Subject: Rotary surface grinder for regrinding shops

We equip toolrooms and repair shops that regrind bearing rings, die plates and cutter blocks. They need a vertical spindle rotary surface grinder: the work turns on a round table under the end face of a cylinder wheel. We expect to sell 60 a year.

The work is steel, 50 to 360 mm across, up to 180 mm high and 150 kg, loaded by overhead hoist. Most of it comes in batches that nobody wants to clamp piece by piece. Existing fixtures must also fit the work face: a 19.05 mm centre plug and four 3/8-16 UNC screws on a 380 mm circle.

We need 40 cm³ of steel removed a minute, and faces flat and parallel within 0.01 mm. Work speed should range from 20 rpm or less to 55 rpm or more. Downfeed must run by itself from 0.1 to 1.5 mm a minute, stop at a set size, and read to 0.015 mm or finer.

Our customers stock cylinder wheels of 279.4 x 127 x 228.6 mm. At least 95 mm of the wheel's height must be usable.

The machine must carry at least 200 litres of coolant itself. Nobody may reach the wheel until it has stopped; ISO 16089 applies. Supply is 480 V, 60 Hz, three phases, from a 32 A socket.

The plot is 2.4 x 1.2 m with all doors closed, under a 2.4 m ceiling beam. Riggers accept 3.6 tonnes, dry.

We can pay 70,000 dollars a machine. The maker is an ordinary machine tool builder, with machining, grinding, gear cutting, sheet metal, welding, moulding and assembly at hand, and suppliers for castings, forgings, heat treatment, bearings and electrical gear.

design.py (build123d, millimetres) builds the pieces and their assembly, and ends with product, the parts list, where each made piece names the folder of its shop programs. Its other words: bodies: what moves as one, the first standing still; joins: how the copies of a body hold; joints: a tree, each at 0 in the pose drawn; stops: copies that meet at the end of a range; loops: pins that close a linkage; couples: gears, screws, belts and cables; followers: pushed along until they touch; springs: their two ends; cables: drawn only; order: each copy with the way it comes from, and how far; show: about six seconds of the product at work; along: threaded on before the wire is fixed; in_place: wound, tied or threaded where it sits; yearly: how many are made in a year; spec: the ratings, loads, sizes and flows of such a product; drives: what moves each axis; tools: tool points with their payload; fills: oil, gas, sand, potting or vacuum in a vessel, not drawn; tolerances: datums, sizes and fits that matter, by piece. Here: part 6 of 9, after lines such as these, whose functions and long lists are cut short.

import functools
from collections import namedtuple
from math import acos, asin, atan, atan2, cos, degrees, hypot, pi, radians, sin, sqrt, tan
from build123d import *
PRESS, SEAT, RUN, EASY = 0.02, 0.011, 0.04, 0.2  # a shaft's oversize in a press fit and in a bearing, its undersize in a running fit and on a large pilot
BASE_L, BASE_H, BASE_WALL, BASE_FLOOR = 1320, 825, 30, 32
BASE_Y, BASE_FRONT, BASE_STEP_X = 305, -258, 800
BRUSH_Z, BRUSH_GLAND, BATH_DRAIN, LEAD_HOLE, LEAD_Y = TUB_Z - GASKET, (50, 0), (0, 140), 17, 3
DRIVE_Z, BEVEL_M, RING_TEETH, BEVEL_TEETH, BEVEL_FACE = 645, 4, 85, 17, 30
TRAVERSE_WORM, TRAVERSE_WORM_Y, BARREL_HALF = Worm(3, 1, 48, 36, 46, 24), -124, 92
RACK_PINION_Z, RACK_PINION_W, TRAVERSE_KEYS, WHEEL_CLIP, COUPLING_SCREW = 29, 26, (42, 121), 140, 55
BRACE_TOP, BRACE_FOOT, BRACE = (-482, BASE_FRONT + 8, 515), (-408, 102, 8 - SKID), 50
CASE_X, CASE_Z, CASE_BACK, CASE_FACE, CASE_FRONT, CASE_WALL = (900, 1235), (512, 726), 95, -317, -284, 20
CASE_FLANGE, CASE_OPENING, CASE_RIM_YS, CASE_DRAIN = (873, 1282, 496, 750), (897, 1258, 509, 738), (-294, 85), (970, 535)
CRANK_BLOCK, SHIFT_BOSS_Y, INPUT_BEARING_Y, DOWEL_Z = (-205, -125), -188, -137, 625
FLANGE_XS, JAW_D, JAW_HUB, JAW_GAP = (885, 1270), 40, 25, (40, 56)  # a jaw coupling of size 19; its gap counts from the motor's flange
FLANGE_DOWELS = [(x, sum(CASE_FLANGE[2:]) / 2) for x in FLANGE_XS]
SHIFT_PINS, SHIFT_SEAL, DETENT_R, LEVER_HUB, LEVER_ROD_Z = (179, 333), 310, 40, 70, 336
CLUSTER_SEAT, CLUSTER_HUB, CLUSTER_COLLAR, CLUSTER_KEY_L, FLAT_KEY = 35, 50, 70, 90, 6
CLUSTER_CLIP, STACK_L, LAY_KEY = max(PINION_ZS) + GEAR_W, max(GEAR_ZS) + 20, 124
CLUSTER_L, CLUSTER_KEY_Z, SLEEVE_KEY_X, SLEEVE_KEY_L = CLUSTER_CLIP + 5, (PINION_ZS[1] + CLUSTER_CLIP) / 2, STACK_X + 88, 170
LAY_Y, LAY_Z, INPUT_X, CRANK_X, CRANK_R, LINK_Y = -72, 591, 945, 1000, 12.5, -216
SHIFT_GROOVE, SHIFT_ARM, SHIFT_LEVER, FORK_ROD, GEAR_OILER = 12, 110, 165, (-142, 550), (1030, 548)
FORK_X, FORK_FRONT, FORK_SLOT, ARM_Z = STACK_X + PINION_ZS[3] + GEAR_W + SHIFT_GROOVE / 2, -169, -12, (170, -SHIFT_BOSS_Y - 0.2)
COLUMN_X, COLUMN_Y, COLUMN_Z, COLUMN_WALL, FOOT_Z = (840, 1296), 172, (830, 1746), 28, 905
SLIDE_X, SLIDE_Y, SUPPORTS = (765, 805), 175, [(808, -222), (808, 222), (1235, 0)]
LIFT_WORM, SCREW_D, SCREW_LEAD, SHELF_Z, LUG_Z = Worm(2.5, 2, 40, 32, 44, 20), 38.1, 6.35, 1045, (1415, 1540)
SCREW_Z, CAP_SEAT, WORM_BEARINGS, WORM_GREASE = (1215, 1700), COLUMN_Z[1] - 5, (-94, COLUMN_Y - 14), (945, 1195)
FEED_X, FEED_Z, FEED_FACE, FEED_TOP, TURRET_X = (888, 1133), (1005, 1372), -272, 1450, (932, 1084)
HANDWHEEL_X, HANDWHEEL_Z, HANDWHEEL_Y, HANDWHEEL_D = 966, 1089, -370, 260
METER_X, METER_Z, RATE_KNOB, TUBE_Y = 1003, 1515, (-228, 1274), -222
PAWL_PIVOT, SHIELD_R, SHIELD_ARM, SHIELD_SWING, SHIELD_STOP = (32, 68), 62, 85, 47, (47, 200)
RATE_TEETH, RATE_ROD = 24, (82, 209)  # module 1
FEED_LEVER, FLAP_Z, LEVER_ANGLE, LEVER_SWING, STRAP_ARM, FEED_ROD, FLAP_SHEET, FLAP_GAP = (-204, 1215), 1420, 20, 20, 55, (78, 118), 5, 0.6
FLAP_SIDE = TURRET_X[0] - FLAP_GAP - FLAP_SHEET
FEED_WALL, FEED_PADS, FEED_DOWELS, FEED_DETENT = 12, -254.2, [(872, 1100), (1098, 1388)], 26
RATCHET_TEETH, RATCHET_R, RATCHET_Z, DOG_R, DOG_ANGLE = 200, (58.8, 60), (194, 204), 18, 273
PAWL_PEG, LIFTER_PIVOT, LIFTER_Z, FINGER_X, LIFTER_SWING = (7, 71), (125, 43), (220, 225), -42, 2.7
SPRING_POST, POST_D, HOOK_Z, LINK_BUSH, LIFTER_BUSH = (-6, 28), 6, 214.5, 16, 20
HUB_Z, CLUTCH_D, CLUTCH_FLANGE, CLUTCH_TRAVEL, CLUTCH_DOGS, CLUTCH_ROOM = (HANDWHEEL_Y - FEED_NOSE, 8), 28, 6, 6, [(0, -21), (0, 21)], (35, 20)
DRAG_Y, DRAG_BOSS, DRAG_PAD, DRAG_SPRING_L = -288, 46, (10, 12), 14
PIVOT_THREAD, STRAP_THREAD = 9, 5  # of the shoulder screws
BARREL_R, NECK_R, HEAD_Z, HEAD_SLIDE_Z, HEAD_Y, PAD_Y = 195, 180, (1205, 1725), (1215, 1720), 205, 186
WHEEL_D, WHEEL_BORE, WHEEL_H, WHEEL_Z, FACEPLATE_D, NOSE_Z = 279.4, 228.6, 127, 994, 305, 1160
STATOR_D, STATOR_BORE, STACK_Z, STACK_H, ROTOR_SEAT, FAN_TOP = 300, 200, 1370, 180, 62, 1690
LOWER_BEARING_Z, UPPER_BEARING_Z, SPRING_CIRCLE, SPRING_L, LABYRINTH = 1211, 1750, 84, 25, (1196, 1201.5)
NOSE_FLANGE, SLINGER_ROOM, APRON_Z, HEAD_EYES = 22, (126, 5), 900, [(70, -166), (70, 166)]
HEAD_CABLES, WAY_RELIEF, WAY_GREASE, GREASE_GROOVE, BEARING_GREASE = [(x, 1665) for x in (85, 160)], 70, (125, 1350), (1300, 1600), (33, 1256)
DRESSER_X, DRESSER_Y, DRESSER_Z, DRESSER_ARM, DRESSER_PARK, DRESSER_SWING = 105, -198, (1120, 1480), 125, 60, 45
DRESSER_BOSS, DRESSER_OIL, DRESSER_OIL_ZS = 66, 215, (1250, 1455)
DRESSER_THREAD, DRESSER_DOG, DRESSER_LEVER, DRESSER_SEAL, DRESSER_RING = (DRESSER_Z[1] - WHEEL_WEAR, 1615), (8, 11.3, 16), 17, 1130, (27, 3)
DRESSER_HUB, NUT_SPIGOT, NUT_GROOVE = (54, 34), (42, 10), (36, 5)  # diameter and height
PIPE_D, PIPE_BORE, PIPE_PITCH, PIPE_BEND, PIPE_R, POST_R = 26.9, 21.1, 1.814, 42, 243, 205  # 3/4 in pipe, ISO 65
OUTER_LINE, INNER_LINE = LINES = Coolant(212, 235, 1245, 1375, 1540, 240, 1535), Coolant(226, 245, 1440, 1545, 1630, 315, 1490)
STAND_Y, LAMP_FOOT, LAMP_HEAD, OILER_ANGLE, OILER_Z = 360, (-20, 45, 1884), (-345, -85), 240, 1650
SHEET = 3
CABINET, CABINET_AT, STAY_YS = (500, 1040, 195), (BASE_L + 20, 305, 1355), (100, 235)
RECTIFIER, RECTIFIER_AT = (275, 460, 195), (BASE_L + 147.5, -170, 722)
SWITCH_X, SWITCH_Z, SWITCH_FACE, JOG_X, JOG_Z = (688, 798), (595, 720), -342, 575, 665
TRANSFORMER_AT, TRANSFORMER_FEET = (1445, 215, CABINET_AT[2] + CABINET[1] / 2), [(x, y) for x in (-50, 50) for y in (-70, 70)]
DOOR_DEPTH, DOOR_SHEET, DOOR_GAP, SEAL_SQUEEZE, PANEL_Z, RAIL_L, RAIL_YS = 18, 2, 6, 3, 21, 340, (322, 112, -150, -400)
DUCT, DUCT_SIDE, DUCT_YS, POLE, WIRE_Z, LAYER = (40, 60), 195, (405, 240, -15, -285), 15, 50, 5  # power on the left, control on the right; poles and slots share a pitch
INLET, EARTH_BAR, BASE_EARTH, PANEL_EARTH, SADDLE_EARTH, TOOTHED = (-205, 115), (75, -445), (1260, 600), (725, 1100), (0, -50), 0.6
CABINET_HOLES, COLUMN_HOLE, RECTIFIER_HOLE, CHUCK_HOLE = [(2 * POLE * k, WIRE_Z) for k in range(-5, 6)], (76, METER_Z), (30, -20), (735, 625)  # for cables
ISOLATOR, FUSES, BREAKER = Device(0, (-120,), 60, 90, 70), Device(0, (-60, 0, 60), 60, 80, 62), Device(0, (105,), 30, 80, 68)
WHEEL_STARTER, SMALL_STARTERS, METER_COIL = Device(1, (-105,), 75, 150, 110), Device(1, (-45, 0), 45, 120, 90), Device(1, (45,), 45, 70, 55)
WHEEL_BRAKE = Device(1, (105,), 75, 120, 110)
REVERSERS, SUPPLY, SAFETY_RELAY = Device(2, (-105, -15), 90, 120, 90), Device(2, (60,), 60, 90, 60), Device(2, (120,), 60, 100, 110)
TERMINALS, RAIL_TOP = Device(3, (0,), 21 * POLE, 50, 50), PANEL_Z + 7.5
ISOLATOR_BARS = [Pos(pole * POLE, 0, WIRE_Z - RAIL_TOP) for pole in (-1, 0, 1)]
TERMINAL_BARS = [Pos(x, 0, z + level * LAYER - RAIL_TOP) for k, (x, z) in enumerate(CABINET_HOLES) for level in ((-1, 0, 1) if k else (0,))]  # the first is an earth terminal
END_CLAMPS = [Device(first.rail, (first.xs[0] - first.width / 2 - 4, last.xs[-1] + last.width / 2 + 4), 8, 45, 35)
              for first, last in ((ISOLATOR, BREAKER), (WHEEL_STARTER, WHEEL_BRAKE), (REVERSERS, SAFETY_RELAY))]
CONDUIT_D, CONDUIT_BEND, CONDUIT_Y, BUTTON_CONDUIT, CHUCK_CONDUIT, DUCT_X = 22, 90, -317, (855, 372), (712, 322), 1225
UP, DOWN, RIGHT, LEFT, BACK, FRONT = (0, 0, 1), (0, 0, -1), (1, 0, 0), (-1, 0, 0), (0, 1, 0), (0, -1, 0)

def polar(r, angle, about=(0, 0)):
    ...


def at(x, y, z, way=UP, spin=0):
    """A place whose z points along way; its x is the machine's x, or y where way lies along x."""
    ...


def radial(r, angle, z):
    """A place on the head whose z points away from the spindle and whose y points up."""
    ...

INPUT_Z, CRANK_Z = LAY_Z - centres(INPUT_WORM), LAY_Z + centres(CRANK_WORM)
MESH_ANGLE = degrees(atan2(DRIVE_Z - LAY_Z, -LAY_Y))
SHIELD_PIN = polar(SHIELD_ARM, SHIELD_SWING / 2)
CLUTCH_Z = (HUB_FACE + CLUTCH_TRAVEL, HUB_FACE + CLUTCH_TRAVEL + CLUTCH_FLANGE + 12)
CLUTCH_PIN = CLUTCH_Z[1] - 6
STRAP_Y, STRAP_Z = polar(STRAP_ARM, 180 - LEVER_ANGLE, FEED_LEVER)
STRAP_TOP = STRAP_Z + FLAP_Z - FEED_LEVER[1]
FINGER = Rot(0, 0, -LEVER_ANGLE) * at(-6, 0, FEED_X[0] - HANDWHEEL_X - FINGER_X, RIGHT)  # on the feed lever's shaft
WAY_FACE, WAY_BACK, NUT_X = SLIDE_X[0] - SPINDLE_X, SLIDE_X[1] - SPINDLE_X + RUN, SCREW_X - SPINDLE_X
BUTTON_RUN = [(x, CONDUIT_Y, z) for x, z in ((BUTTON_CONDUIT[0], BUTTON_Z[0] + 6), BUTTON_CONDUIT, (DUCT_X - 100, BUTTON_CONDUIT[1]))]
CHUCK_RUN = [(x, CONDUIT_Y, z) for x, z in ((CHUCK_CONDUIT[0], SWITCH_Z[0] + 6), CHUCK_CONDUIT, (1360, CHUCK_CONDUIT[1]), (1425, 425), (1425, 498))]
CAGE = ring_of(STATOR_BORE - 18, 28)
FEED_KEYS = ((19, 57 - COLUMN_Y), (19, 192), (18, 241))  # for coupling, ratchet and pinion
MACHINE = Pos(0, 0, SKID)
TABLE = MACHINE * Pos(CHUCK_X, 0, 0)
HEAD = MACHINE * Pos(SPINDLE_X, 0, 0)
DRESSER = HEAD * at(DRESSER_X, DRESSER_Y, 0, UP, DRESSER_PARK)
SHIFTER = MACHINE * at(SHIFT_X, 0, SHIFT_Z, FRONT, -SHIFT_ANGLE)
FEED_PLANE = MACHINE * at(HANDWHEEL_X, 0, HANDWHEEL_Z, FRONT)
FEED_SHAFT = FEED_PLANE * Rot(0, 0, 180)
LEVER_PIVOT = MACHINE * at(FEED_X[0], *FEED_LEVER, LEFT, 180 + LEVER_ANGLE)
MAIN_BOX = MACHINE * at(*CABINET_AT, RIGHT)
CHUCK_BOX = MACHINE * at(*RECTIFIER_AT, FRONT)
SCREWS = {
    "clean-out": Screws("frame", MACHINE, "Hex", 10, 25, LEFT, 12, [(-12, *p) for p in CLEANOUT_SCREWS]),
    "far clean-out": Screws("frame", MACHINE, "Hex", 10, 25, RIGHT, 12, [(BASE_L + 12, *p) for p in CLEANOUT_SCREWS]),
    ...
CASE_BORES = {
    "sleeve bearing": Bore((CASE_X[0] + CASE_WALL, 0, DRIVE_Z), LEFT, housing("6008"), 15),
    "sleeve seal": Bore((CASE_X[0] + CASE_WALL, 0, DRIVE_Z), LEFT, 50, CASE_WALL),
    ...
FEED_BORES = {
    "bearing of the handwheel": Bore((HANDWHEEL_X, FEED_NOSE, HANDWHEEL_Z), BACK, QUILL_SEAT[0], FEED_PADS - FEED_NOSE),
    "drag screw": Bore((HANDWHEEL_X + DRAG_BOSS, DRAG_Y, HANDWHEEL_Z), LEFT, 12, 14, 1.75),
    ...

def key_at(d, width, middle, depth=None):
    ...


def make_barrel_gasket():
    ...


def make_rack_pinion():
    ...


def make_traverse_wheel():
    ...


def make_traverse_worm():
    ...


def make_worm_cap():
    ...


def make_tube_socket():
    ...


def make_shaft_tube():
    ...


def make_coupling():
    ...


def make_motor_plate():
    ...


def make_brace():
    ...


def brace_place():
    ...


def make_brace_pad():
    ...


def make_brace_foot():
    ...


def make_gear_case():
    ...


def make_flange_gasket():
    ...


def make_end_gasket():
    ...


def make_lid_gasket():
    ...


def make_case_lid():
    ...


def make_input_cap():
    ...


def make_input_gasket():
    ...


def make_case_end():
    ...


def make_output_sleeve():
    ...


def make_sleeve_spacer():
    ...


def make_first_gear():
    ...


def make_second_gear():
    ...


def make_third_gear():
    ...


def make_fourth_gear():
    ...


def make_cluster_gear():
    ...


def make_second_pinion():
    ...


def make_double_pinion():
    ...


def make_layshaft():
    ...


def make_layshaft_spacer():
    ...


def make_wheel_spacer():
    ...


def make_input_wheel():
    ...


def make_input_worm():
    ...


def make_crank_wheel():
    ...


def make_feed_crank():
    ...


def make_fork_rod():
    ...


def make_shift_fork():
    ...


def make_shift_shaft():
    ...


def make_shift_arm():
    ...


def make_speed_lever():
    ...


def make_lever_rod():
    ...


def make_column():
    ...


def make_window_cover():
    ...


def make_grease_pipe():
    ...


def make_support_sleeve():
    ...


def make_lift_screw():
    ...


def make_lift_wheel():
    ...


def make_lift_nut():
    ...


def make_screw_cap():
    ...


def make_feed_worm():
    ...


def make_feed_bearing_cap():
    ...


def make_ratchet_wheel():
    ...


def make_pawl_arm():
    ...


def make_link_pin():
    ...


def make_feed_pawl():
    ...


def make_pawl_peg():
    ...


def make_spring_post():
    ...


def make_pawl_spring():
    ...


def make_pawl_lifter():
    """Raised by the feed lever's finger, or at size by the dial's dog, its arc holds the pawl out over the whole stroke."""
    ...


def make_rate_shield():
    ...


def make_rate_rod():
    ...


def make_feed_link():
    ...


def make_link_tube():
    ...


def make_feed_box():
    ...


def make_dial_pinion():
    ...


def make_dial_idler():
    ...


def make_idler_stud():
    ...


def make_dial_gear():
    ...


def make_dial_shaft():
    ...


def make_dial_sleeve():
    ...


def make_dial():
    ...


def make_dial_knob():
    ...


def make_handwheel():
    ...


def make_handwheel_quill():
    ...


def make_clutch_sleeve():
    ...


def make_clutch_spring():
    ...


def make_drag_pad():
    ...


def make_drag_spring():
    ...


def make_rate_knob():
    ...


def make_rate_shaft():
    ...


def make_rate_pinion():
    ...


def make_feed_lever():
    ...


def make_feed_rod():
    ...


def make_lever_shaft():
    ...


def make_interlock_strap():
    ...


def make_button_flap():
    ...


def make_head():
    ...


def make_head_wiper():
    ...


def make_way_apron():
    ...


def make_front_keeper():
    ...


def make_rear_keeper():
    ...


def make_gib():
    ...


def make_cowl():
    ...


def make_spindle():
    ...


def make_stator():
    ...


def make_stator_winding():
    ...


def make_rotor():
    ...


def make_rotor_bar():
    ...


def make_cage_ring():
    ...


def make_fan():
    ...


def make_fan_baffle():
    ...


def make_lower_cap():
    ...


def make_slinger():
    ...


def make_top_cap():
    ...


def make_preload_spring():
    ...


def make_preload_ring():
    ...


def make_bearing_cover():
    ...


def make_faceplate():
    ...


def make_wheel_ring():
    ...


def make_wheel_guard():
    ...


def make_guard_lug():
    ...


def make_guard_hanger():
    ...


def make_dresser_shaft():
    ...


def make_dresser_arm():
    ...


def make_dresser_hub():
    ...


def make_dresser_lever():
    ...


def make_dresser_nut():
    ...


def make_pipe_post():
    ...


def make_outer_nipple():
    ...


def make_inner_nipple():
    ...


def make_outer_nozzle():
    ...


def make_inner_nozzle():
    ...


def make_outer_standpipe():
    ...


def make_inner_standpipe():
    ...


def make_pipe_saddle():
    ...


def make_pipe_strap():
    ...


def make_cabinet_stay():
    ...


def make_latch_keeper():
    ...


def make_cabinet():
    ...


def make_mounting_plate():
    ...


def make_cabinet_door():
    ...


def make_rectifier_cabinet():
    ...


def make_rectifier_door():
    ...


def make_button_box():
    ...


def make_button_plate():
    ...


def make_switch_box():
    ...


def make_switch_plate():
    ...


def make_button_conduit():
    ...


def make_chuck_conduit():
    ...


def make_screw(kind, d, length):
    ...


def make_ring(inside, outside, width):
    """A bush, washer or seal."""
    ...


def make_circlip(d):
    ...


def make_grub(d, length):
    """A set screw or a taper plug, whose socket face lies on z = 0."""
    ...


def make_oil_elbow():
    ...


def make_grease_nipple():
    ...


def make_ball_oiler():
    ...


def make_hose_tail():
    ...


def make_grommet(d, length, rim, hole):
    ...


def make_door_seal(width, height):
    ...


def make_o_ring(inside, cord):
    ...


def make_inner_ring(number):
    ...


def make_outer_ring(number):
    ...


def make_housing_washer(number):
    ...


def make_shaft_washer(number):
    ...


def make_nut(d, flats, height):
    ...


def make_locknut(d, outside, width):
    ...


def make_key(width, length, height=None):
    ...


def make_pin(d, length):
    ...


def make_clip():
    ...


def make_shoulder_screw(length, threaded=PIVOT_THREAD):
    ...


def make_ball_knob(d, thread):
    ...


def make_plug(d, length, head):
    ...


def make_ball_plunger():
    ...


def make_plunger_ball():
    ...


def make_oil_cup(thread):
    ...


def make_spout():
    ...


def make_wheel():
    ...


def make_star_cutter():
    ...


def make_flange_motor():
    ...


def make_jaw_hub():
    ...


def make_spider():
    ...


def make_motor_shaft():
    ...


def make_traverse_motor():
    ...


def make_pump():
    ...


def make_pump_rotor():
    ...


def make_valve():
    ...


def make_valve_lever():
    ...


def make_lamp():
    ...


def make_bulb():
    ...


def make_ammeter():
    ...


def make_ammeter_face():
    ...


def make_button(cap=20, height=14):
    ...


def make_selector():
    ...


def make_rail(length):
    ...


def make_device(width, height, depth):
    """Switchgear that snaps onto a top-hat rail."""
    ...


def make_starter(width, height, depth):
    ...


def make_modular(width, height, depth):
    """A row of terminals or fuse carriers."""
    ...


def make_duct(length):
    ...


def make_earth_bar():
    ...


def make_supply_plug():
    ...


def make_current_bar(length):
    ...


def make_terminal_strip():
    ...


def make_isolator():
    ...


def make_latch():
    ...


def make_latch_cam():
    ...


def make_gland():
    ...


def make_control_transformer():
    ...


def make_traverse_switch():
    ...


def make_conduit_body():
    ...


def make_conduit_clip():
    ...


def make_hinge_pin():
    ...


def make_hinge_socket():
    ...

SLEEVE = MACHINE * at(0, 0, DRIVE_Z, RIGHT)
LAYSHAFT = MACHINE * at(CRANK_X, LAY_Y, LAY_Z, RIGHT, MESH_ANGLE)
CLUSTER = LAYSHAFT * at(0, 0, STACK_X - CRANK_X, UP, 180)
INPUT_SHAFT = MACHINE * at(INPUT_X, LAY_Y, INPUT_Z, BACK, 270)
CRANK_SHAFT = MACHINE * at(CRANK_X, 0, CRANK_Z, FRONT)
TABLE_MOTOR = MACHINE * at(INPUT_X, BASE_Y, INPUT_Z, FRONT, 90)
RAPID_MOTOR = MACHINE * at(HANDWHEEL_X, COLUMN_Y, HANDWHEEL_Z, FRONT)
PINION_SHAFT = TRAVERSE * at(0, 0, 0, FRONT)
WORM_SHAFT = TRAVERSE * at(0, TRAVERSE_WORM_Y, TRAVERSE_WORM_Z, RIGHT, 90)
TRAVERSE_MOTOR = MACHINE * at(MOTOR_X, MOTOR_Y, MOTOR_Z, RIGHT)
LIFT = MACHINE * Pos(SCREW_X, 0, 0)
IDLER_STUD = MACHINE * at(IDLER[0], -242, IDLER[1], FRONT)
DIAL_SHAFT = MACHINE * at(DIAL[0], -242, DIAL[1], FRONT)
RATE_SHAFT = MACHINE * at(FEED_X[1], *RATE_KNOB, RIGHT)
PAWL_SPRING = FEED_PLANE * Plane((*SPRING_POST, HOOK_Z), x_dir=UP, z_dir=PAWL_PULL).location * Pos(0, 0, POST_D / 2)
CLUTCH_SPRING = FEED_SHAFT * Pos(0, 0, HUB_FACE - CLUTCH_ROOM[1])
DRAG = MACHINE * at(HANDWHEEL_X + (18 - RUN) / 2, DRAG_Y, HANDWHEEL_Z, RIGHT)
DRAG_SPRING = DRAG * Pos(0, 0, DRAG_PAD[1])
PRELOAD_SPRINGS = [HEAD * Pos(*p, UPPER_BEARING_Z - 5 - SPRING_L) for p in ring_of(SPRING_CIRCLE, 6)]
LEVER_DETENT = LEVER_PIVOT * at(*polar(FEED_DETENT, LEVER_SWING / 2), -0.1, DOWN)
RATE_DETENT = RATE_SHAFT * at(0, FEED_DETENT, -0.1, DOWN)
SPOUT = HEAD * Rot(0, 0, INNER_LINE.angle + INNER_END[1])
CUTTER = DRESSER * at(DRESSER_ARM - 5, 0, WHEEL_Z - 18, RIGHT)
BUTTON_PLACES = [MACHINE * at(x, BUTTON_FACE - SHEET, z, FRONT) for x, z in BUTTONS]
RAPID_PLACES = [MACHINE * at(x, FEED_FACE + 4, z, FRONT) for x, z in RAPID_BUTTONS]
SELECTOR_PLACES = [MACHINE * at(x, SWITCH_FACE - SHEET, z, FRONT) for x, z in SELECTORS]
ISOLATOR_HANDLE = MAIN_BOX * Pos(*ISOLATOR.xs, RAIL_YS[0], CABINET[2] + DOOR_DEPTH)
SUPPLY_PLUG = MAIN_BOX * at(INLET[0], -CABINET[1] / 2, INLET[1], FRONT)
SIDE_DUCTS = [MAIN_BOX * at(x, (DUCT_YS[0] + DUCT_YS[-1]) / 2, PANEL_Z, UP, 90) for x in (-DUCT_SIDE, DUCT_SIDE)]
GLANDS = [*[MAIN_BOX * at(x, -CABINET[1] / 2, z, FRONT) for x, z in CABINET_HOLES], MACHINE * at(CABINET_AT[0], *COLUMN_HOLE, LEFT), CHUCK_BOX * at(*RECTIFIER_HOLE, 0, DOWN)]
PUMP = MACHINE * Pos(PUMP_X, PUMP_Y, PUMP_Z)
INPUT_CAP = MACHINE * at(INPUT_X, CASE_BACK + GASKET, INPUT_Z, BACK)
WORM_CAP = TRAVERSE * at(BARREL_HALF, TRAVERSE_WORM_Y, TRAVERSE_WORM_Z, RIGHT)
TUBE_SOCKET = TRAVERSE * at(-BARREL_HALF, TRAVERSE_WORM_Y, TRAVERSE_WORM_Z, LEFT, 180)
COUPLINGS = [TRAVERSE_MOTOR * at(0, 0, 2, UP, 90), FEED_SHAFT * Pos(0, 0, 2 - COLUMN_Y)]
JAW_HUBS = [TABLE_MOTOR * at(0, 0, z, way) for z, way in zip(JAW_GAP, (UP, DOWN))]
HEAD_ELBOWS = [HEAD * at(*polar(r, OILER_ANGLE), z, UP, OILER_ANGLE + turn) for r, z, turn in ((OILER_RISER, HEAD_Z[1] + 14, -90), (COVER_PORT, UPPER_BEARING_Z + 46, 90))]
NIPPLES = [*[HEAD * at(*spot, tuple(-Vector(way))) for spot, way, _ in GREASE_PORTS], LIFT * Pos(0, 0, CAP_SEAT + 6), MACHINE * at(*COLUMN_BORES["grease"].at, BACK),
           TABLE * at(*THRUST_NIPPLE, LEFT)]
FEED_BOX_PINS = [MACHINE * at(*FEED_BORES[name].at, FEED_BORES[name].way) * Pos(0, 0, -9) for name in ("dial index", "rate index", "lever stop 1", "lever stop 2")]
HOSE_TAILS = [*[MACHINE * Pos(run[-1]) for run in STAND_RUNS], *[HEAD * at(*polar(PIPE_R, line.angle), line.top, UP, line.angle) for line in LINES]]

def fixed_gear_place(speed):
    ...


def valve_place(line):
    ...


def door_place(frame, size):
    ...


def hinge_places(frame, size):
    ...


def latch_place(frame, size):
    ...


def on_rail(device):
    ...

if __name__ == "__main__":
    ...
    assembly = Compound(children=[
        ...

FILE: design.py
        PINION_SHAFT * Pos(0, 0, RACK_PINION_Z) * make_rack_pinion(),  # Rack pinion-1
        PINION_SHAFT * key_at(30, 8, TRAVERSE_KEYS[0]) * make_key(8, 22),  # Key 8x22-1
        PINION_SHAFT * Pos(0, 0, -TRAVERSE_WORM_Y) * make_traverse_wheel(),  # Traverse wheel-1
        PINION_SHAFT * key_at(25, 8, TRAVERSE_KEYS[1]) * make_key(8, 28),  # Key 8x28-2
        PINION_SHAFT * Pos(0, 0, RACK_PINION_Z + RACK_PINION_W) * make_circlip(30),  # Circlip 30-2
        PINION_SHAFT * Pos(0, 0, WHEEL_CLIP) * make_circlip(25),  # Circlip 25-2
        WORM_SHAFT * make_traverse_worm(),  # Traverse worm-1
        *[WORM_SHAFT * Pos(0, 0, x) * make_outer_ring("6204") for x in (-BARREL_HALF, BARREL_HALF - 14)],  # Outer ring 6204
        *[WORM_SHAFT * Pos(0, 0, x) * make_inner_ring("6204") for x in (-BARREL_HALF, BARREL_HALF - 14)],  # Inner ring 6204
        TRAVERSE_MOTOR * Rot(0, 0, 90) * key_at(19, 6, 57) * make_key(6, 22),  # Key 6x22-1
        *[place * make_coupling() for place in COUPLINGS],  # Coupling
        *[place * at(17, 0, COUPLING_SCREW, RIGHT) * make_grub(6, 5) for place in COUPLINGS],  # Set screw
        *[place * make_barrel_gasket() for place in (WORM_CAP, TUBE_SOCKET)],  # Barrel gasket
        TUBE_SOCKET * Pos(0, 0, 4) * make_ring(20, 35, 7),  # Worm seal-1
        WORM_CAP * make_worm_cap(),  # Worm cap-1
        TUBE_SOCKET * make_tube_socket(),  # Tube socket-1
        TUBE_SOCKET * make_shaft_tube(),  # Shaft tube-1
        MACHINE * make_motor_plate(),  # Motor plate-1
        TRAVERSE_MOTOR * make_traverse_motor(),  # Traverse motor-1
        TRAVERSE_MOTOR * Rot(0, 0, 90) * make_motor_shaft(),  # Traverse motor shaft-1
        MACHINE * brace_place() * make_brace(),  # Brace-1
        MACHINE * make_brace_pad(),  # Brace pad-1
        MACHINE * Pos(*BRACE_FOOT) * make_brace_foot(),  # Brace foot-1
        # Gearbox
        MACHINE * make_gear_case(),  # Gear case-1
        MACHINE * make_case_end(),  # Case end-1
        *[MACHINE * at(CASE_X[1] - 10, y, DOWEL_Z, RIGHT) * make_pin(8, 20) for y in CASE_RIM_YS],  # Dowel
        *[MACHINE * at(x, -BASE_Y - 10, z, BACK) * make_pin(8, 20) for x, z in FLANGE_DOWELS],  # Dowel
        MACHINE * make_end_gasket(),  # End gasket-1
        MACHINE * make_flange_gasket(),  # Flange gasket-1
        MACHINE * make_lid_gasket(),  # Lid gasket-1
        MACHINE * make_case_lid(),  # Case lid-1
        MACHINE * at(*CASE_BORES["drain"].at, FRONT) * make_grub(16, 10),  # Taper plug M16-3
        MACHINE * at(CRANK_X, CASE_FACE, CRANK_Z, FRONT) * make_plug(48, 14, 54),  # Access plug-1
        MACHINE * at(BASE_L, 0, DRIVE_Z, RIGHT) * make_plug(48, 14, 54),  # Access plug-2
        SLEEVE * Rot(0, 0, MESH_ANGLE) * make_output_sleeve(),  # Output sleeve-1
        SLEEVE * Rot(0, 0, MESH_ANGLE) * key_at(42, 12, SLEEVE_KEY_X, FLAT_KEY / 2) * make_key(12, SLEEVE_KEY_L, FLAT_KEY),  # Sleeve key-1
        fixed_gear_place(0) * make_first_gear(),  # First gear-1
        fixed_gear_place(1) * make_second_gear(),  # Second gear-1
        fixed_gear_place(2) * make_third_gear(),  # Third gear-1
        fixed_gear_place(3) * make_fourth_gear(),  # Fourth gear-1
        SLEEVE * make_sleeve_spacer(),  # Sleeve spacer-1
        *[SLEEVE * Pos(0, 0, x) * make_ring(40, 50, 4) for x in (CASE_X[0], CASE_X[1] + CASE_WALL - 4)],  # Sleeve seal
        *[SLEEVE * Pos(0, 0, x) * make_outer_ring("6008") for x in (CASE_X[0] + 5, CASE_X[1])],  # Outer ring 6008
        *[SLEEVE * Pos(0, 0, x) * make_inner_ring("6008") for x in (CASE_X[0] + 5, CASE_X[1])],  # Inner ring 6008
        LAYSHAFT * make_layshaft(),  # Layshaft-1
        LAYSHAFT * key_at(22, 6, LAY_KEY) * make_key(6, 160),  # Key 6x160-1
        LAYSHAFT * make_layshaft_spacer(),  # Layshaft spacer-1
        LAYSHAFT * make_wheel_spacer(),  # Wheel spacer-1
        LAYSHAFT * Pos(0, 0, INPUT_X - CRANK_X) * make_input_wheel(),  # Input wheel-1
        LAYSHAFT * key_at(22, 6, INPUT_X - CRANK_X - 5) * make_key(6, 22),  # Key 6x22-2
        *[LAYSHAFT * Pos(0, 0, x - CRANK_X) * make_outer_ring("6204") for x in (CASE_X[0] + 5, CASE_X[1] + 1)],  # Outer ring 6204
        *[LAYSHAFT * Pos(0, 0, x - CRANK_X) * make_inner_ring("6204") for x in (CASE_X[0] + 5, CASE_X[1] + 1)],  # Inner ring 6204
        CLUSTER * make_cluster_gear(),  # Cluster gear-1
        CLUSTER * key_at(CLUSTER_SEAT, 10, CLUSTER_KEY_Z, FLAT_KEY / 2) * make_key(10, CLUSTER_KEY_L, FLAT_KEY),  # Cluster key-1
        CLUSTER * make_second_pinion(),  # Second pinion-1
        CLUSTER * make_double_pinion(),  # Double pinion-1
        CLUSTER * Pos(0, 0, CLUSTER_CLIP) * make_circlip(CLUSTER_SEAT),  # Circlip 35-1
        INPUT_SHAFT * make_input_worm(),  # Input worm-1
        *[INPUT_SHAFT * Pos(0, 0, y) * make_outer_ring("6004") for y in (INPUT_BEARING_Y - LAY_Y, CASE_BACK - LAY_Y - 14)],  # Outer ring 6004
        *[INPUT_SHAFT * Pos(0, 0, y) * make_inner_ring("6004") for y in (INPUT_BEARING_Y - LAY_Y, CASE_BACK - LAY_Y - 14)],  # Inner ring 6004
        INPUT_CAP * make_input_gasket(),  # Input gasket-1
        INPUT_CAP * make_input_cap(),  # Input cap-1
        INPUT_CAP * make_ring(20, 35, 7),  # Worm seal-2
        TABLE_MOTOR * key_at(19, 6, JAW_GAP[1] + 15) * make_key(6, 22),  # Key 6x22-3
        *[place * make_jaw_hub() for place in JAW_HUBS],  # Jaw hub
        JAW_HUBS[0] * make_spider(),  # Spider-1
        TABLE_MOTOR * make_flange_motor(),  # Table motor-1
        TABLE_MOTOR * make_motor_shaft(),  # Table motor shaft-1
        CRANK_SHAFT * make_feed_crank(),  # Feed crank-1
        CRANK_SHAFT * Pos(0, 0, -LAY_Y) * make_crank_wheel(),  # Crank wheel-1
        CRANK_SHAFT * at(0, -13, 35 - LAY_Y, BACK) * make_pin(5, 26),  # Pin 5x26-1
        *[CRANK_SHAFT * Pos(0, 0, y) * make_ring(16, 20, 20) for y in (125, 185)],  # Bush 16
        SHIFTER * make_shift_shaft(),  # Shift shaft-1
        SHIFTER * Pos(0, 0, SHIFT_SEAL) * make_o_ring(12, 2.4),  # O-ring-2
        SHIFTER * make_shift_arm(),  # Shift arm-1
        SHIFTER * Pos(0, -SHIFT_ARM, ARM_Z[0] - 12.5) * make_pin(10, 30),  # Pin 10x30-1
        MACHINE * Pos(FORK_X, 0, 0) * make_shift_fork(),  # Shift fork-1
        MACHINE * at(0, *FORK_ROD, RIGHT) * make_fork_rod(),  # Fork rod-1
        SHIFTER * make_speed_lever(),  # Speed lever-1
        SHIFTER * at(0, 0, LEVER_ROD_Z, BACK) * make_lever_rod(),  # Lever rod-1
        *[SHIFTER * at(-13, 0, z, RIGHT) * make_pin(5, 26) for z in SHIFT_PINS],  # Pin 5x26
        SHIFTER * Pos(0, DETENT_R, 4.2 - CASE_FACE) * make_ball_plunger(),  # Ball plunger-1
        SHIFTER * Pos(0, DETENT_R, 6.25 - CASE_FACE) * make_plunger_ball(),  # Plunger ball-1
        MACHINE * at(GEAR_OILER[0], CASE_FACE, GEAR_OILER[1], FRONT) * make_oil_cup(16),  # Oiler-1
        SHIFTER * at(0, SHIFT_LEVER + 1, LEVER_ROD_Z, BACK) * make_ball_knob(40, 12),  # Lever knob-1
        # Column, lift and feed
        MACHINE * make_column(),  # Column-1
        MACHINE * make_window_cover(),  # Window cover-1
        MACHINE * make_grease_pipe(),  # Grease pipe-1
        *[MACHINE * Pos(*p, BASE_H) * make_support_sleeve() for p in SUPPORTS],  # Support sleeve
        *[MACHINE * Pos(*p, FOOT_Z) * make_nut(42, 65, 34) for p in SUPPORTS],  # Sleeve locknut
        *[MACHINE * Pos(*p, BASE_H - 38) * make_pin(24, 255) for p in SUPPORTS],  # Support stud
        *[MACHINE * Pos(*p, BASE_H + 175) * make_ring(25, 44, 15) for p in SUPPORTS],  # Spherical washer
        *[MACHINE * Pos(*p, BASE_H + 190) * make_nut(24, 36, 21.5) for p in SUPPORTS],  # Nut M24
        LIFT * make_lift_screw(),  # Lift screw-1
        LIFT * Pos(0, 0, HANDWHEEL_Z) * make_lift_wheel(),  # Lift wheel-1
        LIFT * key_at(25, 8, HANDWHEEL_Z - 6) * make_key(8, 28),  # Key 8x28-3
        LIFT * Pos(0, 0, SHELF_Z) * make_housing_washer("51205"),  # Housing washer 51205-1
        LIFT * Pos(0, 0, SHELF_Z) * make_shaft_washer("51205"),  # Shaft washer 51205-1
        *[LIFT * Pos(0, 0, z) * make_ring(25, 32, 30) for z in (SHELF_Z - 35, COLUMN_Z[1] - 41)],  # Bush 25
        LIFT * Pos(0, 0, SHELF_Z - 42.2) * make_locknut(25, 38, 7),  # Locknut KM5-1
        LIFT * Pos(0, 0, CAP_SEAT) * make_screw_cap(),  # Screw cap-1
        FEED_SHAFT * make_feed_worm(),  # Feed worm-1
        *[FEED_SHAFT * Pos(0, 0, z) * make_outer_ring("6204") for z in WORM_BEARINGS],  # Outer ring 6204
        *[FEED_SHAFT * Pos(0, 0, z) * make_inner_ring("6204") for z in WORM_BEARINGS],  # Inner ring 6204
        *[FEED_SHAFT * key_at(d, 6, z) * make_key(6, 22) for d, z in FEED_KEYS],  # Key 6x22
        RAPID_MOTOR * make_flange_motor(),  # Rapid motor-1
        FEED_SHAFT * Pos(0, 0, -COLUMN_Y) * make_motor_shaft(),  # Rapid motor shaft-1
        MACHINE * at(HANDWHEEL_X, -COLUMN_Y, HANDWHEEL_Z, FRONT) * make_feed_bearing_cap(),  # Feed bearing cap-1
        FEED_SHAFT * make_ratchet_wheel(),  # Ratchet wheel-1

        FEED_PLANE * make_pawl_arm(),  # Pawl arm-1
        FEED_PLANE * Pos(CRANK_X - HANDWHEEL_X, 0, -LINK_Y) * make_link_pin(),  # Link pin-1
        FEED_PLANE * make_feed_pawl(),  # Feed pawl-1
        FEED_PLANE * Pos(*PAWL_PEG) * make_pawl_peg(),  # Pawl peg-1
        FEED_PLANE * Pos(*SPRING_POST) * make_spring_post(),  # Spring post-1
        PAWL_SPRING * make_pawl_spring(),  # Pawl spring-1
        FEED_PLANE * at(*PAWL_PIVOT, 204.2, DOWN) * make_shoulder_screw(16),  # Shoulder screw 8x16-1
        FEED_PLANE * make_rate_shield(),  # Rate shield-1
        FEED_PLANE * Pos(*SHIELD_PIN, 188) * make_pin(8, 16),  # Pin 8x16-1
        FEED_PLANE * Pos(*polar(*SHIELD_STOP), 163) * make_pin(8, 30),  # Pin 8x30-2
        MACHINE * Pos(HANDWHEEL_X + RATE_ROD[0], -RATE_ROD[1], HANDWHEEL_Z) * make_rate_rod(),  # Rate rod-1
        MACHINE * at(CRANK_X + CRANK_R, LINK_Y, CRANK_Z, FRONT, degrees(atan2(HANDWHEEL_Z - CRANK_Z, -CRANK_R))) * make_feed_link(),  # Feed link-1
        *[MACHINE * at(x, LINK_Y, z, FRONT) * make_ring(10, 14, LINK_BUSH) for x, z in ((CRANK_X + CRANK_R, CRANK_Z), (CRANK_X, HANDWHEEL_Z))],  # Bush 10
        MACHINE * at(CRANK_X + CRANK_R, LINK_Y - LINK_BUSH - 0.2, CRANK_Z, FRONT, 270) * make_clip(),  # Clip-1
        MACHINE * at(CRANK_X, LINK_Y - LINK_BUSH - 0.2, HANDWHEEL_Z, FRONT, 270) * make_clip(),  # Clip-2
        MACHINE * Pos(CRANK_X, TUBE_Y, 0) * make_link_tube(),  # Link tube-1
        MACHINE * make_feed_box(),  # Feed box-1
        *[MACHINE * at(x, -COLUMN_Y - 10, z, BACK) * make_pin(8, 20) for x, z in FEED_DOWELS],  # Dowel
        MACHINE * Pos(FEED_BORES["bearing of the rate rod"].at) * make_pin(20 + 4 * PRESS, 6),  # Core plug-1
        FEED_PLANE * make_pawl_lifter(),  # Pawl lifter-1
        MACHINE * at(*FEED_BORES["lifter"].at, BACK) * make_shoulder_screw(LIFTER_BUSH),  # Shoulder screw 8x20-1
        FEED_PLANE * Pos(*LIFTER_PIVOT, LIFTER_Z[0]) * make_ring(8, 12, LIFTER_BUSH),  # Bush 8-1
        FEED_SHAFT * make_handwheel_quill(),  # Handwheel quill-1
        DRAG * make_drag_pad(),  # Drag pad-1
        DRAG_SPRING * make_drag_spring(),  # Drag spring-1
        DRAG_SPRING * Pos(0, 0, DRAG_SPRING_L + 10) * make_grub(12, 10),  # Drag screw-1
        FEED_SHAFT * make_dial_pinion(),  # Dial pinion-1
        IDLER_STUD * make_dial_idler(),  # Dial idler-1
        IDLER_STUD * make_idler_stud(),  # Idler stud-1
        DIAL_SHAFT * make_dial_gear(),  # Dial gear-1
        DIAL_SHAFT * make_dial_shaft(),  # Dial shaft-1
        DIAL_SHAFT * Pos(*polar(DOG_R, DOG_ANGLE), -26.5) * make_pin(5, 26),  # Pin 5x26-4
        DIAL_SHAFT * make_dial_sleeve(),  # Dial sleeve-1
        DIAL_SHAFT * Pos(0, 0, 34) * make_dial(),  # Dial-1
        DIAL_SHAFT * Pos(0, 0, 44) * make_dial_knob(),  # Dial knob-1
        FEED_SHAFT * Pos(0, 0, -HANDWHEEL_Y) * make_handwheel(),  # Handwheel-1
        FEED_SHAFT * make_clutch_sleeve(),  # Clutch sleeve-1
        *[FEED_SHAFT * Pos(*p, CLUTCH_Z[0] + CLUTCH_FLANGE - 10) * make_pin(6, 10) for p in CLUTCH_DOGS],  # Pin 6x10
        CLUTCH_SPRING * make_clutch_spring(),  # Clutch spring-1
        RATE_SHAFT * Rot(0, 0, 90) * make_rate_knob(),  # Rate knob-1
        RATE_SHAFT * make_rate_shaft(),  # Rate shaft-1
        RATE_SHAFT * make_rate_pinion(),  # Rate pinion-1
        RATE_SHAFT * Pos(0, 0, -7.6) * make_o_ring(12, 2.4),  # O-ring-1
        RATE_SHAFT * at(-10, 0, -69, RIGHT) * make_pin(4, 20),  # Pin 4x20-1
        *[place * make_pin(4, 20) for place in FEED_BOX_PINS],  # Pin 4x20
        LEVER_PIVOT * make_feed_lever(),  # Feed lever-1
        LEVER_PIVOT * at(0, 0, 5, RIGHT) * make_feed_rod(),  # Feed rod-1
        LEVER_PIVOT * at(FEED_ROD[1] + 1, 0, 5, RIGHT) * make_ball_knob(32, 8),  # Feed knob-1
        LEVER_PIVOT * make_lever_shaft(),  # Lever shaft-1
        LEVER_PIVOT * at(0, -14, 5, BACK) * make_pin(5, 28),  # Pin 5x28-1
        FEED_SHAFT * at(0, -14, CLUTCH_PIN, BACK) * make_pin(5, 28),  # Pin 5x28-2
        LEVER_PIVOT * FINGER * make_pin(6, 32),  # Pin 6x32-1
        LEVER_DETENT * make_ball_plunger(),  # Ball plunger-2
        LEVER_DETENT * Pos(0, 0, 2.05) * make_plunger_ball(),  # Plunger ball-2
        RATE_DETENT * make_ball_plunger(),  # Ball plunger-3
        RATE_DETENT * Pos(0, 0, 2.05) * make_plunger_ball(),  # Plunger ball-3
        MACHINE * make_interlock_strap(),  # Interlock strap-1
        LEVER_PIVOT * Pos(STRAP_ARM, 0, 10) * make_shoulder_screw(3, STRAP_THREAD),  # Shoulder screw 8x3-1
        MACHINE * at(FLAP_SIDE, STRAP_Y, STRAP_TOP, LEFT) * make_shoulder_screw(3, STRAP_THREAD),  # Shoulder screw 8x3-2
        MACHINE * make_button_flap(),  # Button flap-1
        *[MACHINE * at(x, FEED_LEVER[0], FLAP_Z, way) * make_shoulder_screw(6) for x, way in zip(TURRET_X, (LEFT, RIGHT))],  # Shoulder screw 8x6
        MACHINE * at(METER_X, -COLUMN_Y - 4, METER_Z, FRONT) * make_ammeter(),  # Ammeter-1
        MACHINE * at(METER_X, -COLUMN_Y - 4, METER_Z, FRONT) * make_ammeter_face(),  # Ammeter face-1
        # Wheel head
        HEAD * make_head(),  # Head-1
        HEAD * make_front_keeper(),  # Front keeper-1
        HEAD * make_rear_keeper(),  # Rear keeper-1
        HEAD * make_gib(),  # Gib-1
        HEAD * make_head_wiper(),  # Head wiper-1
        HEAD * make_way_apron(),  # Way apron-1
        *[HEAD * Pos(DRESSER_X, DRESSER_Y) * radial(DRESSER_BOSS / 2 - 1, DRESSER_OIL, z) * make_ball_oiler() for z in DRESSER_OIL_ZS],  # Ball oiler
        *[place * make_grease_nipple() for place in NIPPLES],  # Grease nipple
        *[place * make_oil_elbow() for place in HEAD_ELBOWS],  # Oil elbow
        *[HEAD * at(x, HEAD_Y, z, BACK) * make_nut(8, 13, 6.8) for x, _, z in SCREWS["gib"].points],  # Nut M8
        HEAD * Pos(NUT_X, 0, LUG_Z[0]) * make_lift_nut(),  # Lift nut-1
        HEAD * make_cowl(),  # Cowl-1
        HEAD * Pos(*LAMP_FOOT) * make_lamp(),  # Lamp-1
        HEAD * Pos(*LAMP_FOOT) * Pos(*LAMP_HEAD, -85) * make_bulb(),  # Bulb-1
        HEAD * radial(POST_R, OILER_ANGLE, OILER_Z) * make_oil_cup(16),  # Grease cup-1
        HEAD * Pos(0, 0, STACK_Z) * make_stator(),  # Stator-1
        HEAD * Pos(0, 0, STACK_Z) * make_stator_winding(),  # Stator winding-1
        HEAD * make_fan_baffle(),  # Fan baffle-1
        HEAD * make_lower_cap(),  # Lower cap-1
        HEAD * make_top_cap(),  # Top cap-1
        HEAD * make_bearing_cover(),  # Bearing cover-1
        *[place * make_preload_spring() for place in PRELOAD_SPRINGS],  # Preload spring
        HEAD * Pos(0, 0, UPPER_BEARING_Z - 5) * make_preload_ring(),  # Preload ring-1
        HEAD * make_spindle(),  # Spindle-1
        HEAD * Pos(0, 0, NOSE_Z + NOSE_FLANGE) * make_slinger(),  # Slinger-1
        HEAD * Pos(0, 0, NOSE_Z - 7) * make_pin(20 + 4 * PRESS, 6),  # Core plug-2
        HEAD * Pos(0, 0, LOWER_BEARING_Z) * make_outer_ring("7314"),  # Outer ring 7314-1
        HEAD * Pos(0, 0, LOWER_BEARING_Z) * make_inner_ring("7314"),  # Inner ring 7314-1
        HEAD * Pos(0, 0, UPPER_BEARING_Z) * make_outer_ring("7211"),  # Outer ring 7211-1
        HEAD * Pos(0, 0, UPPER_BEARING_Z) * make_inner_ring("7211"),  # Inner ring 7211-1
        HEAD * Pos(0, 0, LOWER_BEARING_Z + 35) * make_locknut(70, 92, 12),  # Locknut KM14-1
        HEAD * Pos(0, 0, FAN_TOP) * make_locknut(60, 80, 11),  # Fan locknut-1
        HEAD * Pos(0, 0, UPPER_BEARING_Z + 21) * make_locknut(55, 75, 11),  # Locknut KM11-1
        HEAD * Pos(0, 0, STACK_Z) * make_rotor(),  # Rotor-1
        *[HEAD * Pos(*p, STACK_Z) * make_rotor_bar() for p in CAGE],  # Rotor bar
        *[HEAD * Pos(0, 0, z) * make_cage_ring() for z in (STACK_Z - 12, STACK_Z + STACK_H)],  # Cage ring
        HEAD * key_at(ROTOR_SEAT, 18, STACK_Z + 130) * make_key(18, 220),  # Key 18x220-1
        HEAD * Pos(0, 0, STACK_Z + STACK_H) * make_fan(),  # Fan-1
        HEAD * make_faceplate(),  # Faceplate-1
        HEAD * make_wheel_ring(),  # Wheel ring-1
        HEAD * Pos(0, 0, WHEEL_Z) * make_wheel(),  # Wheel-1
        HEAD * make_wheel_guard(),  # Wheel guard-1
        *[HEAD * Rot(0, 0, angle) * make_guard_hanger() for angle in (0, 180)],  # Guard hanger
        *[HEAD * Rot(0, 0, angle) * make_guard_lug() for angle in (0, 180)],  # Guard lug
        DRESSER * Rot(0, 0, 180) * make_dresser_shaft(),  # Dresser shaft-1
        DRESSER * Pos(0, 0, DRESSER_SEAL) * make_o_ring(*DRESSER_RING),  # Dresser O-ring-1
        DRESSER * Pos(0, 0, WHEEL_Z - 23) * make_dresser_arm(),  # Dresser arm-1
        DRESSER * at(0, -13, WHEEL_Z - 23, BACK) * make_pin(5, 26),  # Pin 5x26-5
        CUTTER * make_star_cutter(),  # Star cutter-1
        CUTTER * make_shoulder_screw(10),  # Shoulder screw 8x10-1
        DRESSER * Pos(0, 0, DRESSER_Z[1]) * make_dresser_hub(),  # Dresser hub-1
        DRESSER * Pos(-21.5, 0, DRESSER_Z[1] - 20) * make_pin(5, 26),  # Pin 5x26-6
        DRESSER * at(0, 0, DRESSER_Z[1] + DRESSER_LEVER, LEFT) * make_dresser_lever(),  # Dresser lever-1
        DRESSER * at(-111, 0, DRESSER_Z[1] + DRESSER_LEVER, LEFT) * make_ball_knob(40, 12),  # Lever knob-2
        DRESSER * Pos(0, 0, DRESSER_Z[1] + DRESSER_HUB[1]) * make_dresser_nut(),  # Dresser nut-1
        DRESSER * at(26.5, 0, DRESSER_Z[1] + DRESSER_HUB[1] - NUT_GROOVE[1], RIGHT) * make_grub(5, 8),  # Keeper screw-1
        # Coolant
        PUMP * make_pump(),  # Pump-1
        PUMP * make_pump_rotor(),  # Pump rotor-1
        MACHINE * make_outer_standpipe(),  # Outer standpipe-1
        MACHINE * make_inner_standpipe(),  # Inner standpipe-1
        MACHINE * make_pipe_saddle(),  # Pipe saddle-1
        MACHINE * make_pipe_strap(),  # Pipe strap-1
        *[HEAD * radial(POST_R, line.angle, line.post) * make_pipe_post() for line in LINES],  # Pipe post
        *[HEAD * radial(PIPE_R + PIPE_D / 2 + 20, line.angle, line.post) * make_screw("Hex", 10, 20) for line in LINES],  # Clamp screw
        HEAD * Rot(0, 0, OUTER_LINE.angle) * make_outer_nozzle(),  # Outer nozzle-1
        HEAD * Rot(0, 0, INNER_LINE.angle) * make_inner_nozzle(),  # Inner nozzle-1
        SPOUT * make_spout(),  # Spout-1
        *[valve_place(line) * make_valve() for line in LINES],  # Valve
        valve_place(OUTER_LINE) * make_valve_lever(),  # Valve lever-1
        valve_place(INNER_LINE) * make_valve_lever(),  # Valve lever-2
        valve_place(OUTER_LINE) * Pos(0, 0, 25) * make_outer_nipple(),  # Outer nipple-1
        valve_place(INNER_LINE) * Pos(0, 0, 25) * make_inner_nipple(),  # Inner nipple-1
        *[place * make_hose_tail() for place in HOSE_TAILS],  # Hose tail
        # Electrics
        *[MACHINE * Pos(0, y, 0) * make_cabinet_stay() for y in STAY_YS],  # Cabinet stay
        MAIN_BOX * make_cabinet(),  # Cabinet-1
        door_place(MAIN_BOX, CABINET) * make_cabinet_door(),  # Cabinet door-1
        door_place(MAIN_BOX, CABINET) * make_door_seal(*CABINET[:2]),  # Cabinet seal-1
        *[place * make_hinge_pin() for place in hinge_places(MAIN_BOX, CABINET) + hinge_places(CHUCK_BOX, RECTIFIER)],  # Hinge pin
        *[place * make_hinge_socket() for place in hinge_places(MAIN_BOX, CABINET)],  # Hinge socket
        CHUCK_BOX * make_rectifier_cabinet(),  # Rectifier cabinet-1
        door_place(CHUCK_BOX, RECTIFIER) * make_rectifier_door(),  # Rectifier door-1
        door_place(CHUCK_BOX, RECTIFIER) * make_door_seal(*RECTIFIER[:2]),  # Rectifier seal-1
        *[place * make_hinge_socket() for place in hinge_places(CHUCK_BOX, RECTIFIER)],  # Hinge socket
        MACHINE * make_button_box(),  # Button box-1
        MACHINE * make_button_plate(),  # Button plate-1
        MACHINE * make_switch_box(),  # Switch box-1
        MACHINE * make_switch_plate(),  # Switch plate-1
        MACHINE * at(JOG_X, BASE_FRONT, JOG_Z, FRONT) * make_traverse_switch(),  # Traverse switch-1
        MACHINE * make_button_conduit(),  # Button conduit-1
        MACHINE * make_chuck_conduit(),  # Chuck conduit-1
        *[MACHINE * Pos(end) * make_grommet(18, 4, CONDUIT_D, 14) for end in (BUTTON_RUN[0], CHUCK_RUN[0], CHUCK_RUN[-1])],  # Conduit grommet
        MACHINE * Pos(DUCT_X, CONDUIT_Y, BUTTON_CONDUIT[1]) * make_conduit_body(),  # Conduit body-1
        *[MACHINE * Pos(1040, CONDUIT_Y, z) * make_conduit_clip() for _, z in (BUTTON_CONDUIT, CHUCK_CONDUIT)],  # Conduit clip
        *[place * make_button() for place in BUTTON_PLACES[:3] + RAPID_PLACES],  # Start button
        BUTTON_PLACES[3] * make_button(36, 20),  # Emergency stop-1
        *[place * make_button() for place in BUTTON_PLACES[4:]],  # Stop button
        *[place * make_selector() for place in SELECTOR_PLACES],  # Selector
        *[place * at(0, 0, -SHEET, DOWN) * make_nut(22, 26, 5) for place in BUTTON_PLACES + SELECTOR_PLACES],  # Button nut
        *[place * at(0, 0, -6, DOWN) * make_nut(22, 26, 5) for place in RAPID_PLACES],  # Button nut
        ISOLATOR_HANDLE * make_selector(),  # Isolator handle-1
        ISOLATOR_HANDLE * at(0, 0, -2, DOWN) * make_nut(22, 26, 5),  # Button nut-11
        MACHINE * Pos(*TRANSFORMER_AT) * make_control_transformer(),  # Control transformer-1
        MACHINE * at(*TRANSFORMER_AT, DOWN) * Pos(0, 0, SHEET) * make_grommet(16, 6, 22, 13.5),  # Grommet-1
        HEAD * at(HEAD_CABLES[1][0], 150, HEAD_CABLES[1][1], FRONT) * make_grommet(16, 6, 22, 13.5),  # Grommet-2
        SUPPLY_PLUG * make_supply_plug(),  # Supply plug-1
        *[MAIN_BOX * Pos(x, y, SHEET) * make_ring(6, 20, 15) for x, y, _ in SCREWS["panel"].points],  # Weld boss
        MAIN_BOX * make_mounting_plate(),  # Mounting plate-1
        *[MAIN_BOX * Pos(0, y, PANEL_Z) * make_rail(RAIL_L) for y in RAIL_YS],  # Long rail
        *[place * make_isolator() for place in on_rail(ISOLATOR)],  # Isolator
        *[place * bar * make_current_bar(ISOLATOR.height) for place in on_rail(ISOLATOR) for bar in ISOLATOR_BARS],  # Isolator pole
        *[place * make_modular(*FUSES[2:]) for place in on_rail(FUSES)],  # Fuse holder
        *[place * make_device(*BREAKER[2:]) for place in on_rail(BREAKER)],  # Control breaker
        *[place * make_starter(*WHEEL_STARTER[2:]) for place in on_rail(WHEEL_STARTER)],  # Wheel starter
        *[place * make_starter(*SMALL_STARTERS[2:]) for place in on_rail(SMALL_STARTERS)],  # Small starter
        *[place * make_device(*METER_COIL[2:]) for place in on_rail(METER_COIL)],  # Current transformer
        *[place * make_device(*WHEEL_BRAKE[2:]) for place in on_rail(WHEEL_BRAKE)],  # Braking relay
        *[place * make_starter(*REVERSERS[2:]) for place in on_rail(REVERSERS)],  # Reversing starter
        *[place * make_device(*SUPPLY[2:]) for place in on_rail(SUPPLY)],  # Power supply
        *[place * make_device(*SAFETY_RELAY[2:]) for place in on_rail(SAFETY_RELAY)],  # Safety relay
        *[place * make_terminal_strip() for place in on_rail(TERMINALS)],  # Terminal strip
        *[place * bar * make_current_bar(TERMINALS.height) for place in on_rail(TERMINALS) for bar in TERMINAL_BARS],  # Terminal bar
        *[MAIN_BOX * Pos(0, y, PANEL_Z) * make_duct(2 * DUCT_SIDE - DUCT[0] - 1) for y in DUCT_YS],  # Cross duct
        *[place * make_duct(DUCT_YS[0] - DUCT_YS[-1] + DUCT[0]) for place in SIDE_DUCTS],  # Side duct
        MAIN_BOX * Pos(*EARTH_BAR, PANEL_Z) * make_earth_bar(),  # Earth bar-1
        CHUCK_BOX * Pos(0, 110, SHEET) * make_rail(230),  # Short rail-1
        CHUCK_BOX * Pos(-30, 110, SHEET + 7.5) * make_device(120, 130, 115),  # Chuck rectifier-1
        CHUCK_BOX * Pos(65, 110, SHEET + 7.5) * make_device(36, 85, 70),  # Current relay-1
        *[place * make_device(*row[2:]) for row in END_CLAMPS for place in on_rail(row)],  # End clamp
        *[CHUCK_BOX * Pos(x, 110, SHEET + 7.5) * make_device(*END_CLAMPS[0][2:]) for x in (-94, 34, 43, 87)],  # End clamp
        latch_place(MAIN_BOX, CABINET) * make_latch(),  # Latch-1
        latch_place(MAIN_BOX, CABINET) * make_latch_cam(),  # Latch cam-1
        latch_place(MAIN_BOX, CABINET) * make_nut(22, 26, 5),  # Button nut-12
        latch_place(CHUCK_BOX, RECTIFIER) * make_latch(),  # Latch-2
        latch_place(CHUCK_BOX, RECTIFIER) * make_latch_cam(),  # Latch cam-2
        latch_place(CHUCK_BOX, RECTIFIER) * make_nut(22, 26, 5),  # Button nut-13
        *[latch_place(*box) * make_latch_keeper() for box in ((MAIN_BOX, CABINET), (CHUCK_BOX, RECTIFIER))],  # Latch keeper
        *[place * make_gland() for place in GLANDS],  # Gland
        TABLE * at(*BRUSH_GLAND, BRUSH_Z - 6, DOWN) * make_gland(),  # Gland-14
        MACHINE * at(CHUCK_HOLE[0], BASE_FRONT + BASE_WALL, CHUCK_HOLE[1], BACK) * make_gland(),  # Gland-15
        MACHINE * at(DUCT_X, BASE_Y, BUTTON_CONDUIT[1], BACK) * make_gland(),  # Gland-16
        *[HEAD * at(x, PAD_Y, z, BACK) * make_gland() for x, z in HEAD_CABLES],  # Gland
        *[place * at(0, 0, -SHEET, DOWN) * make_nut(20, 24, 4) for place in GLANDS],  # Gland nut
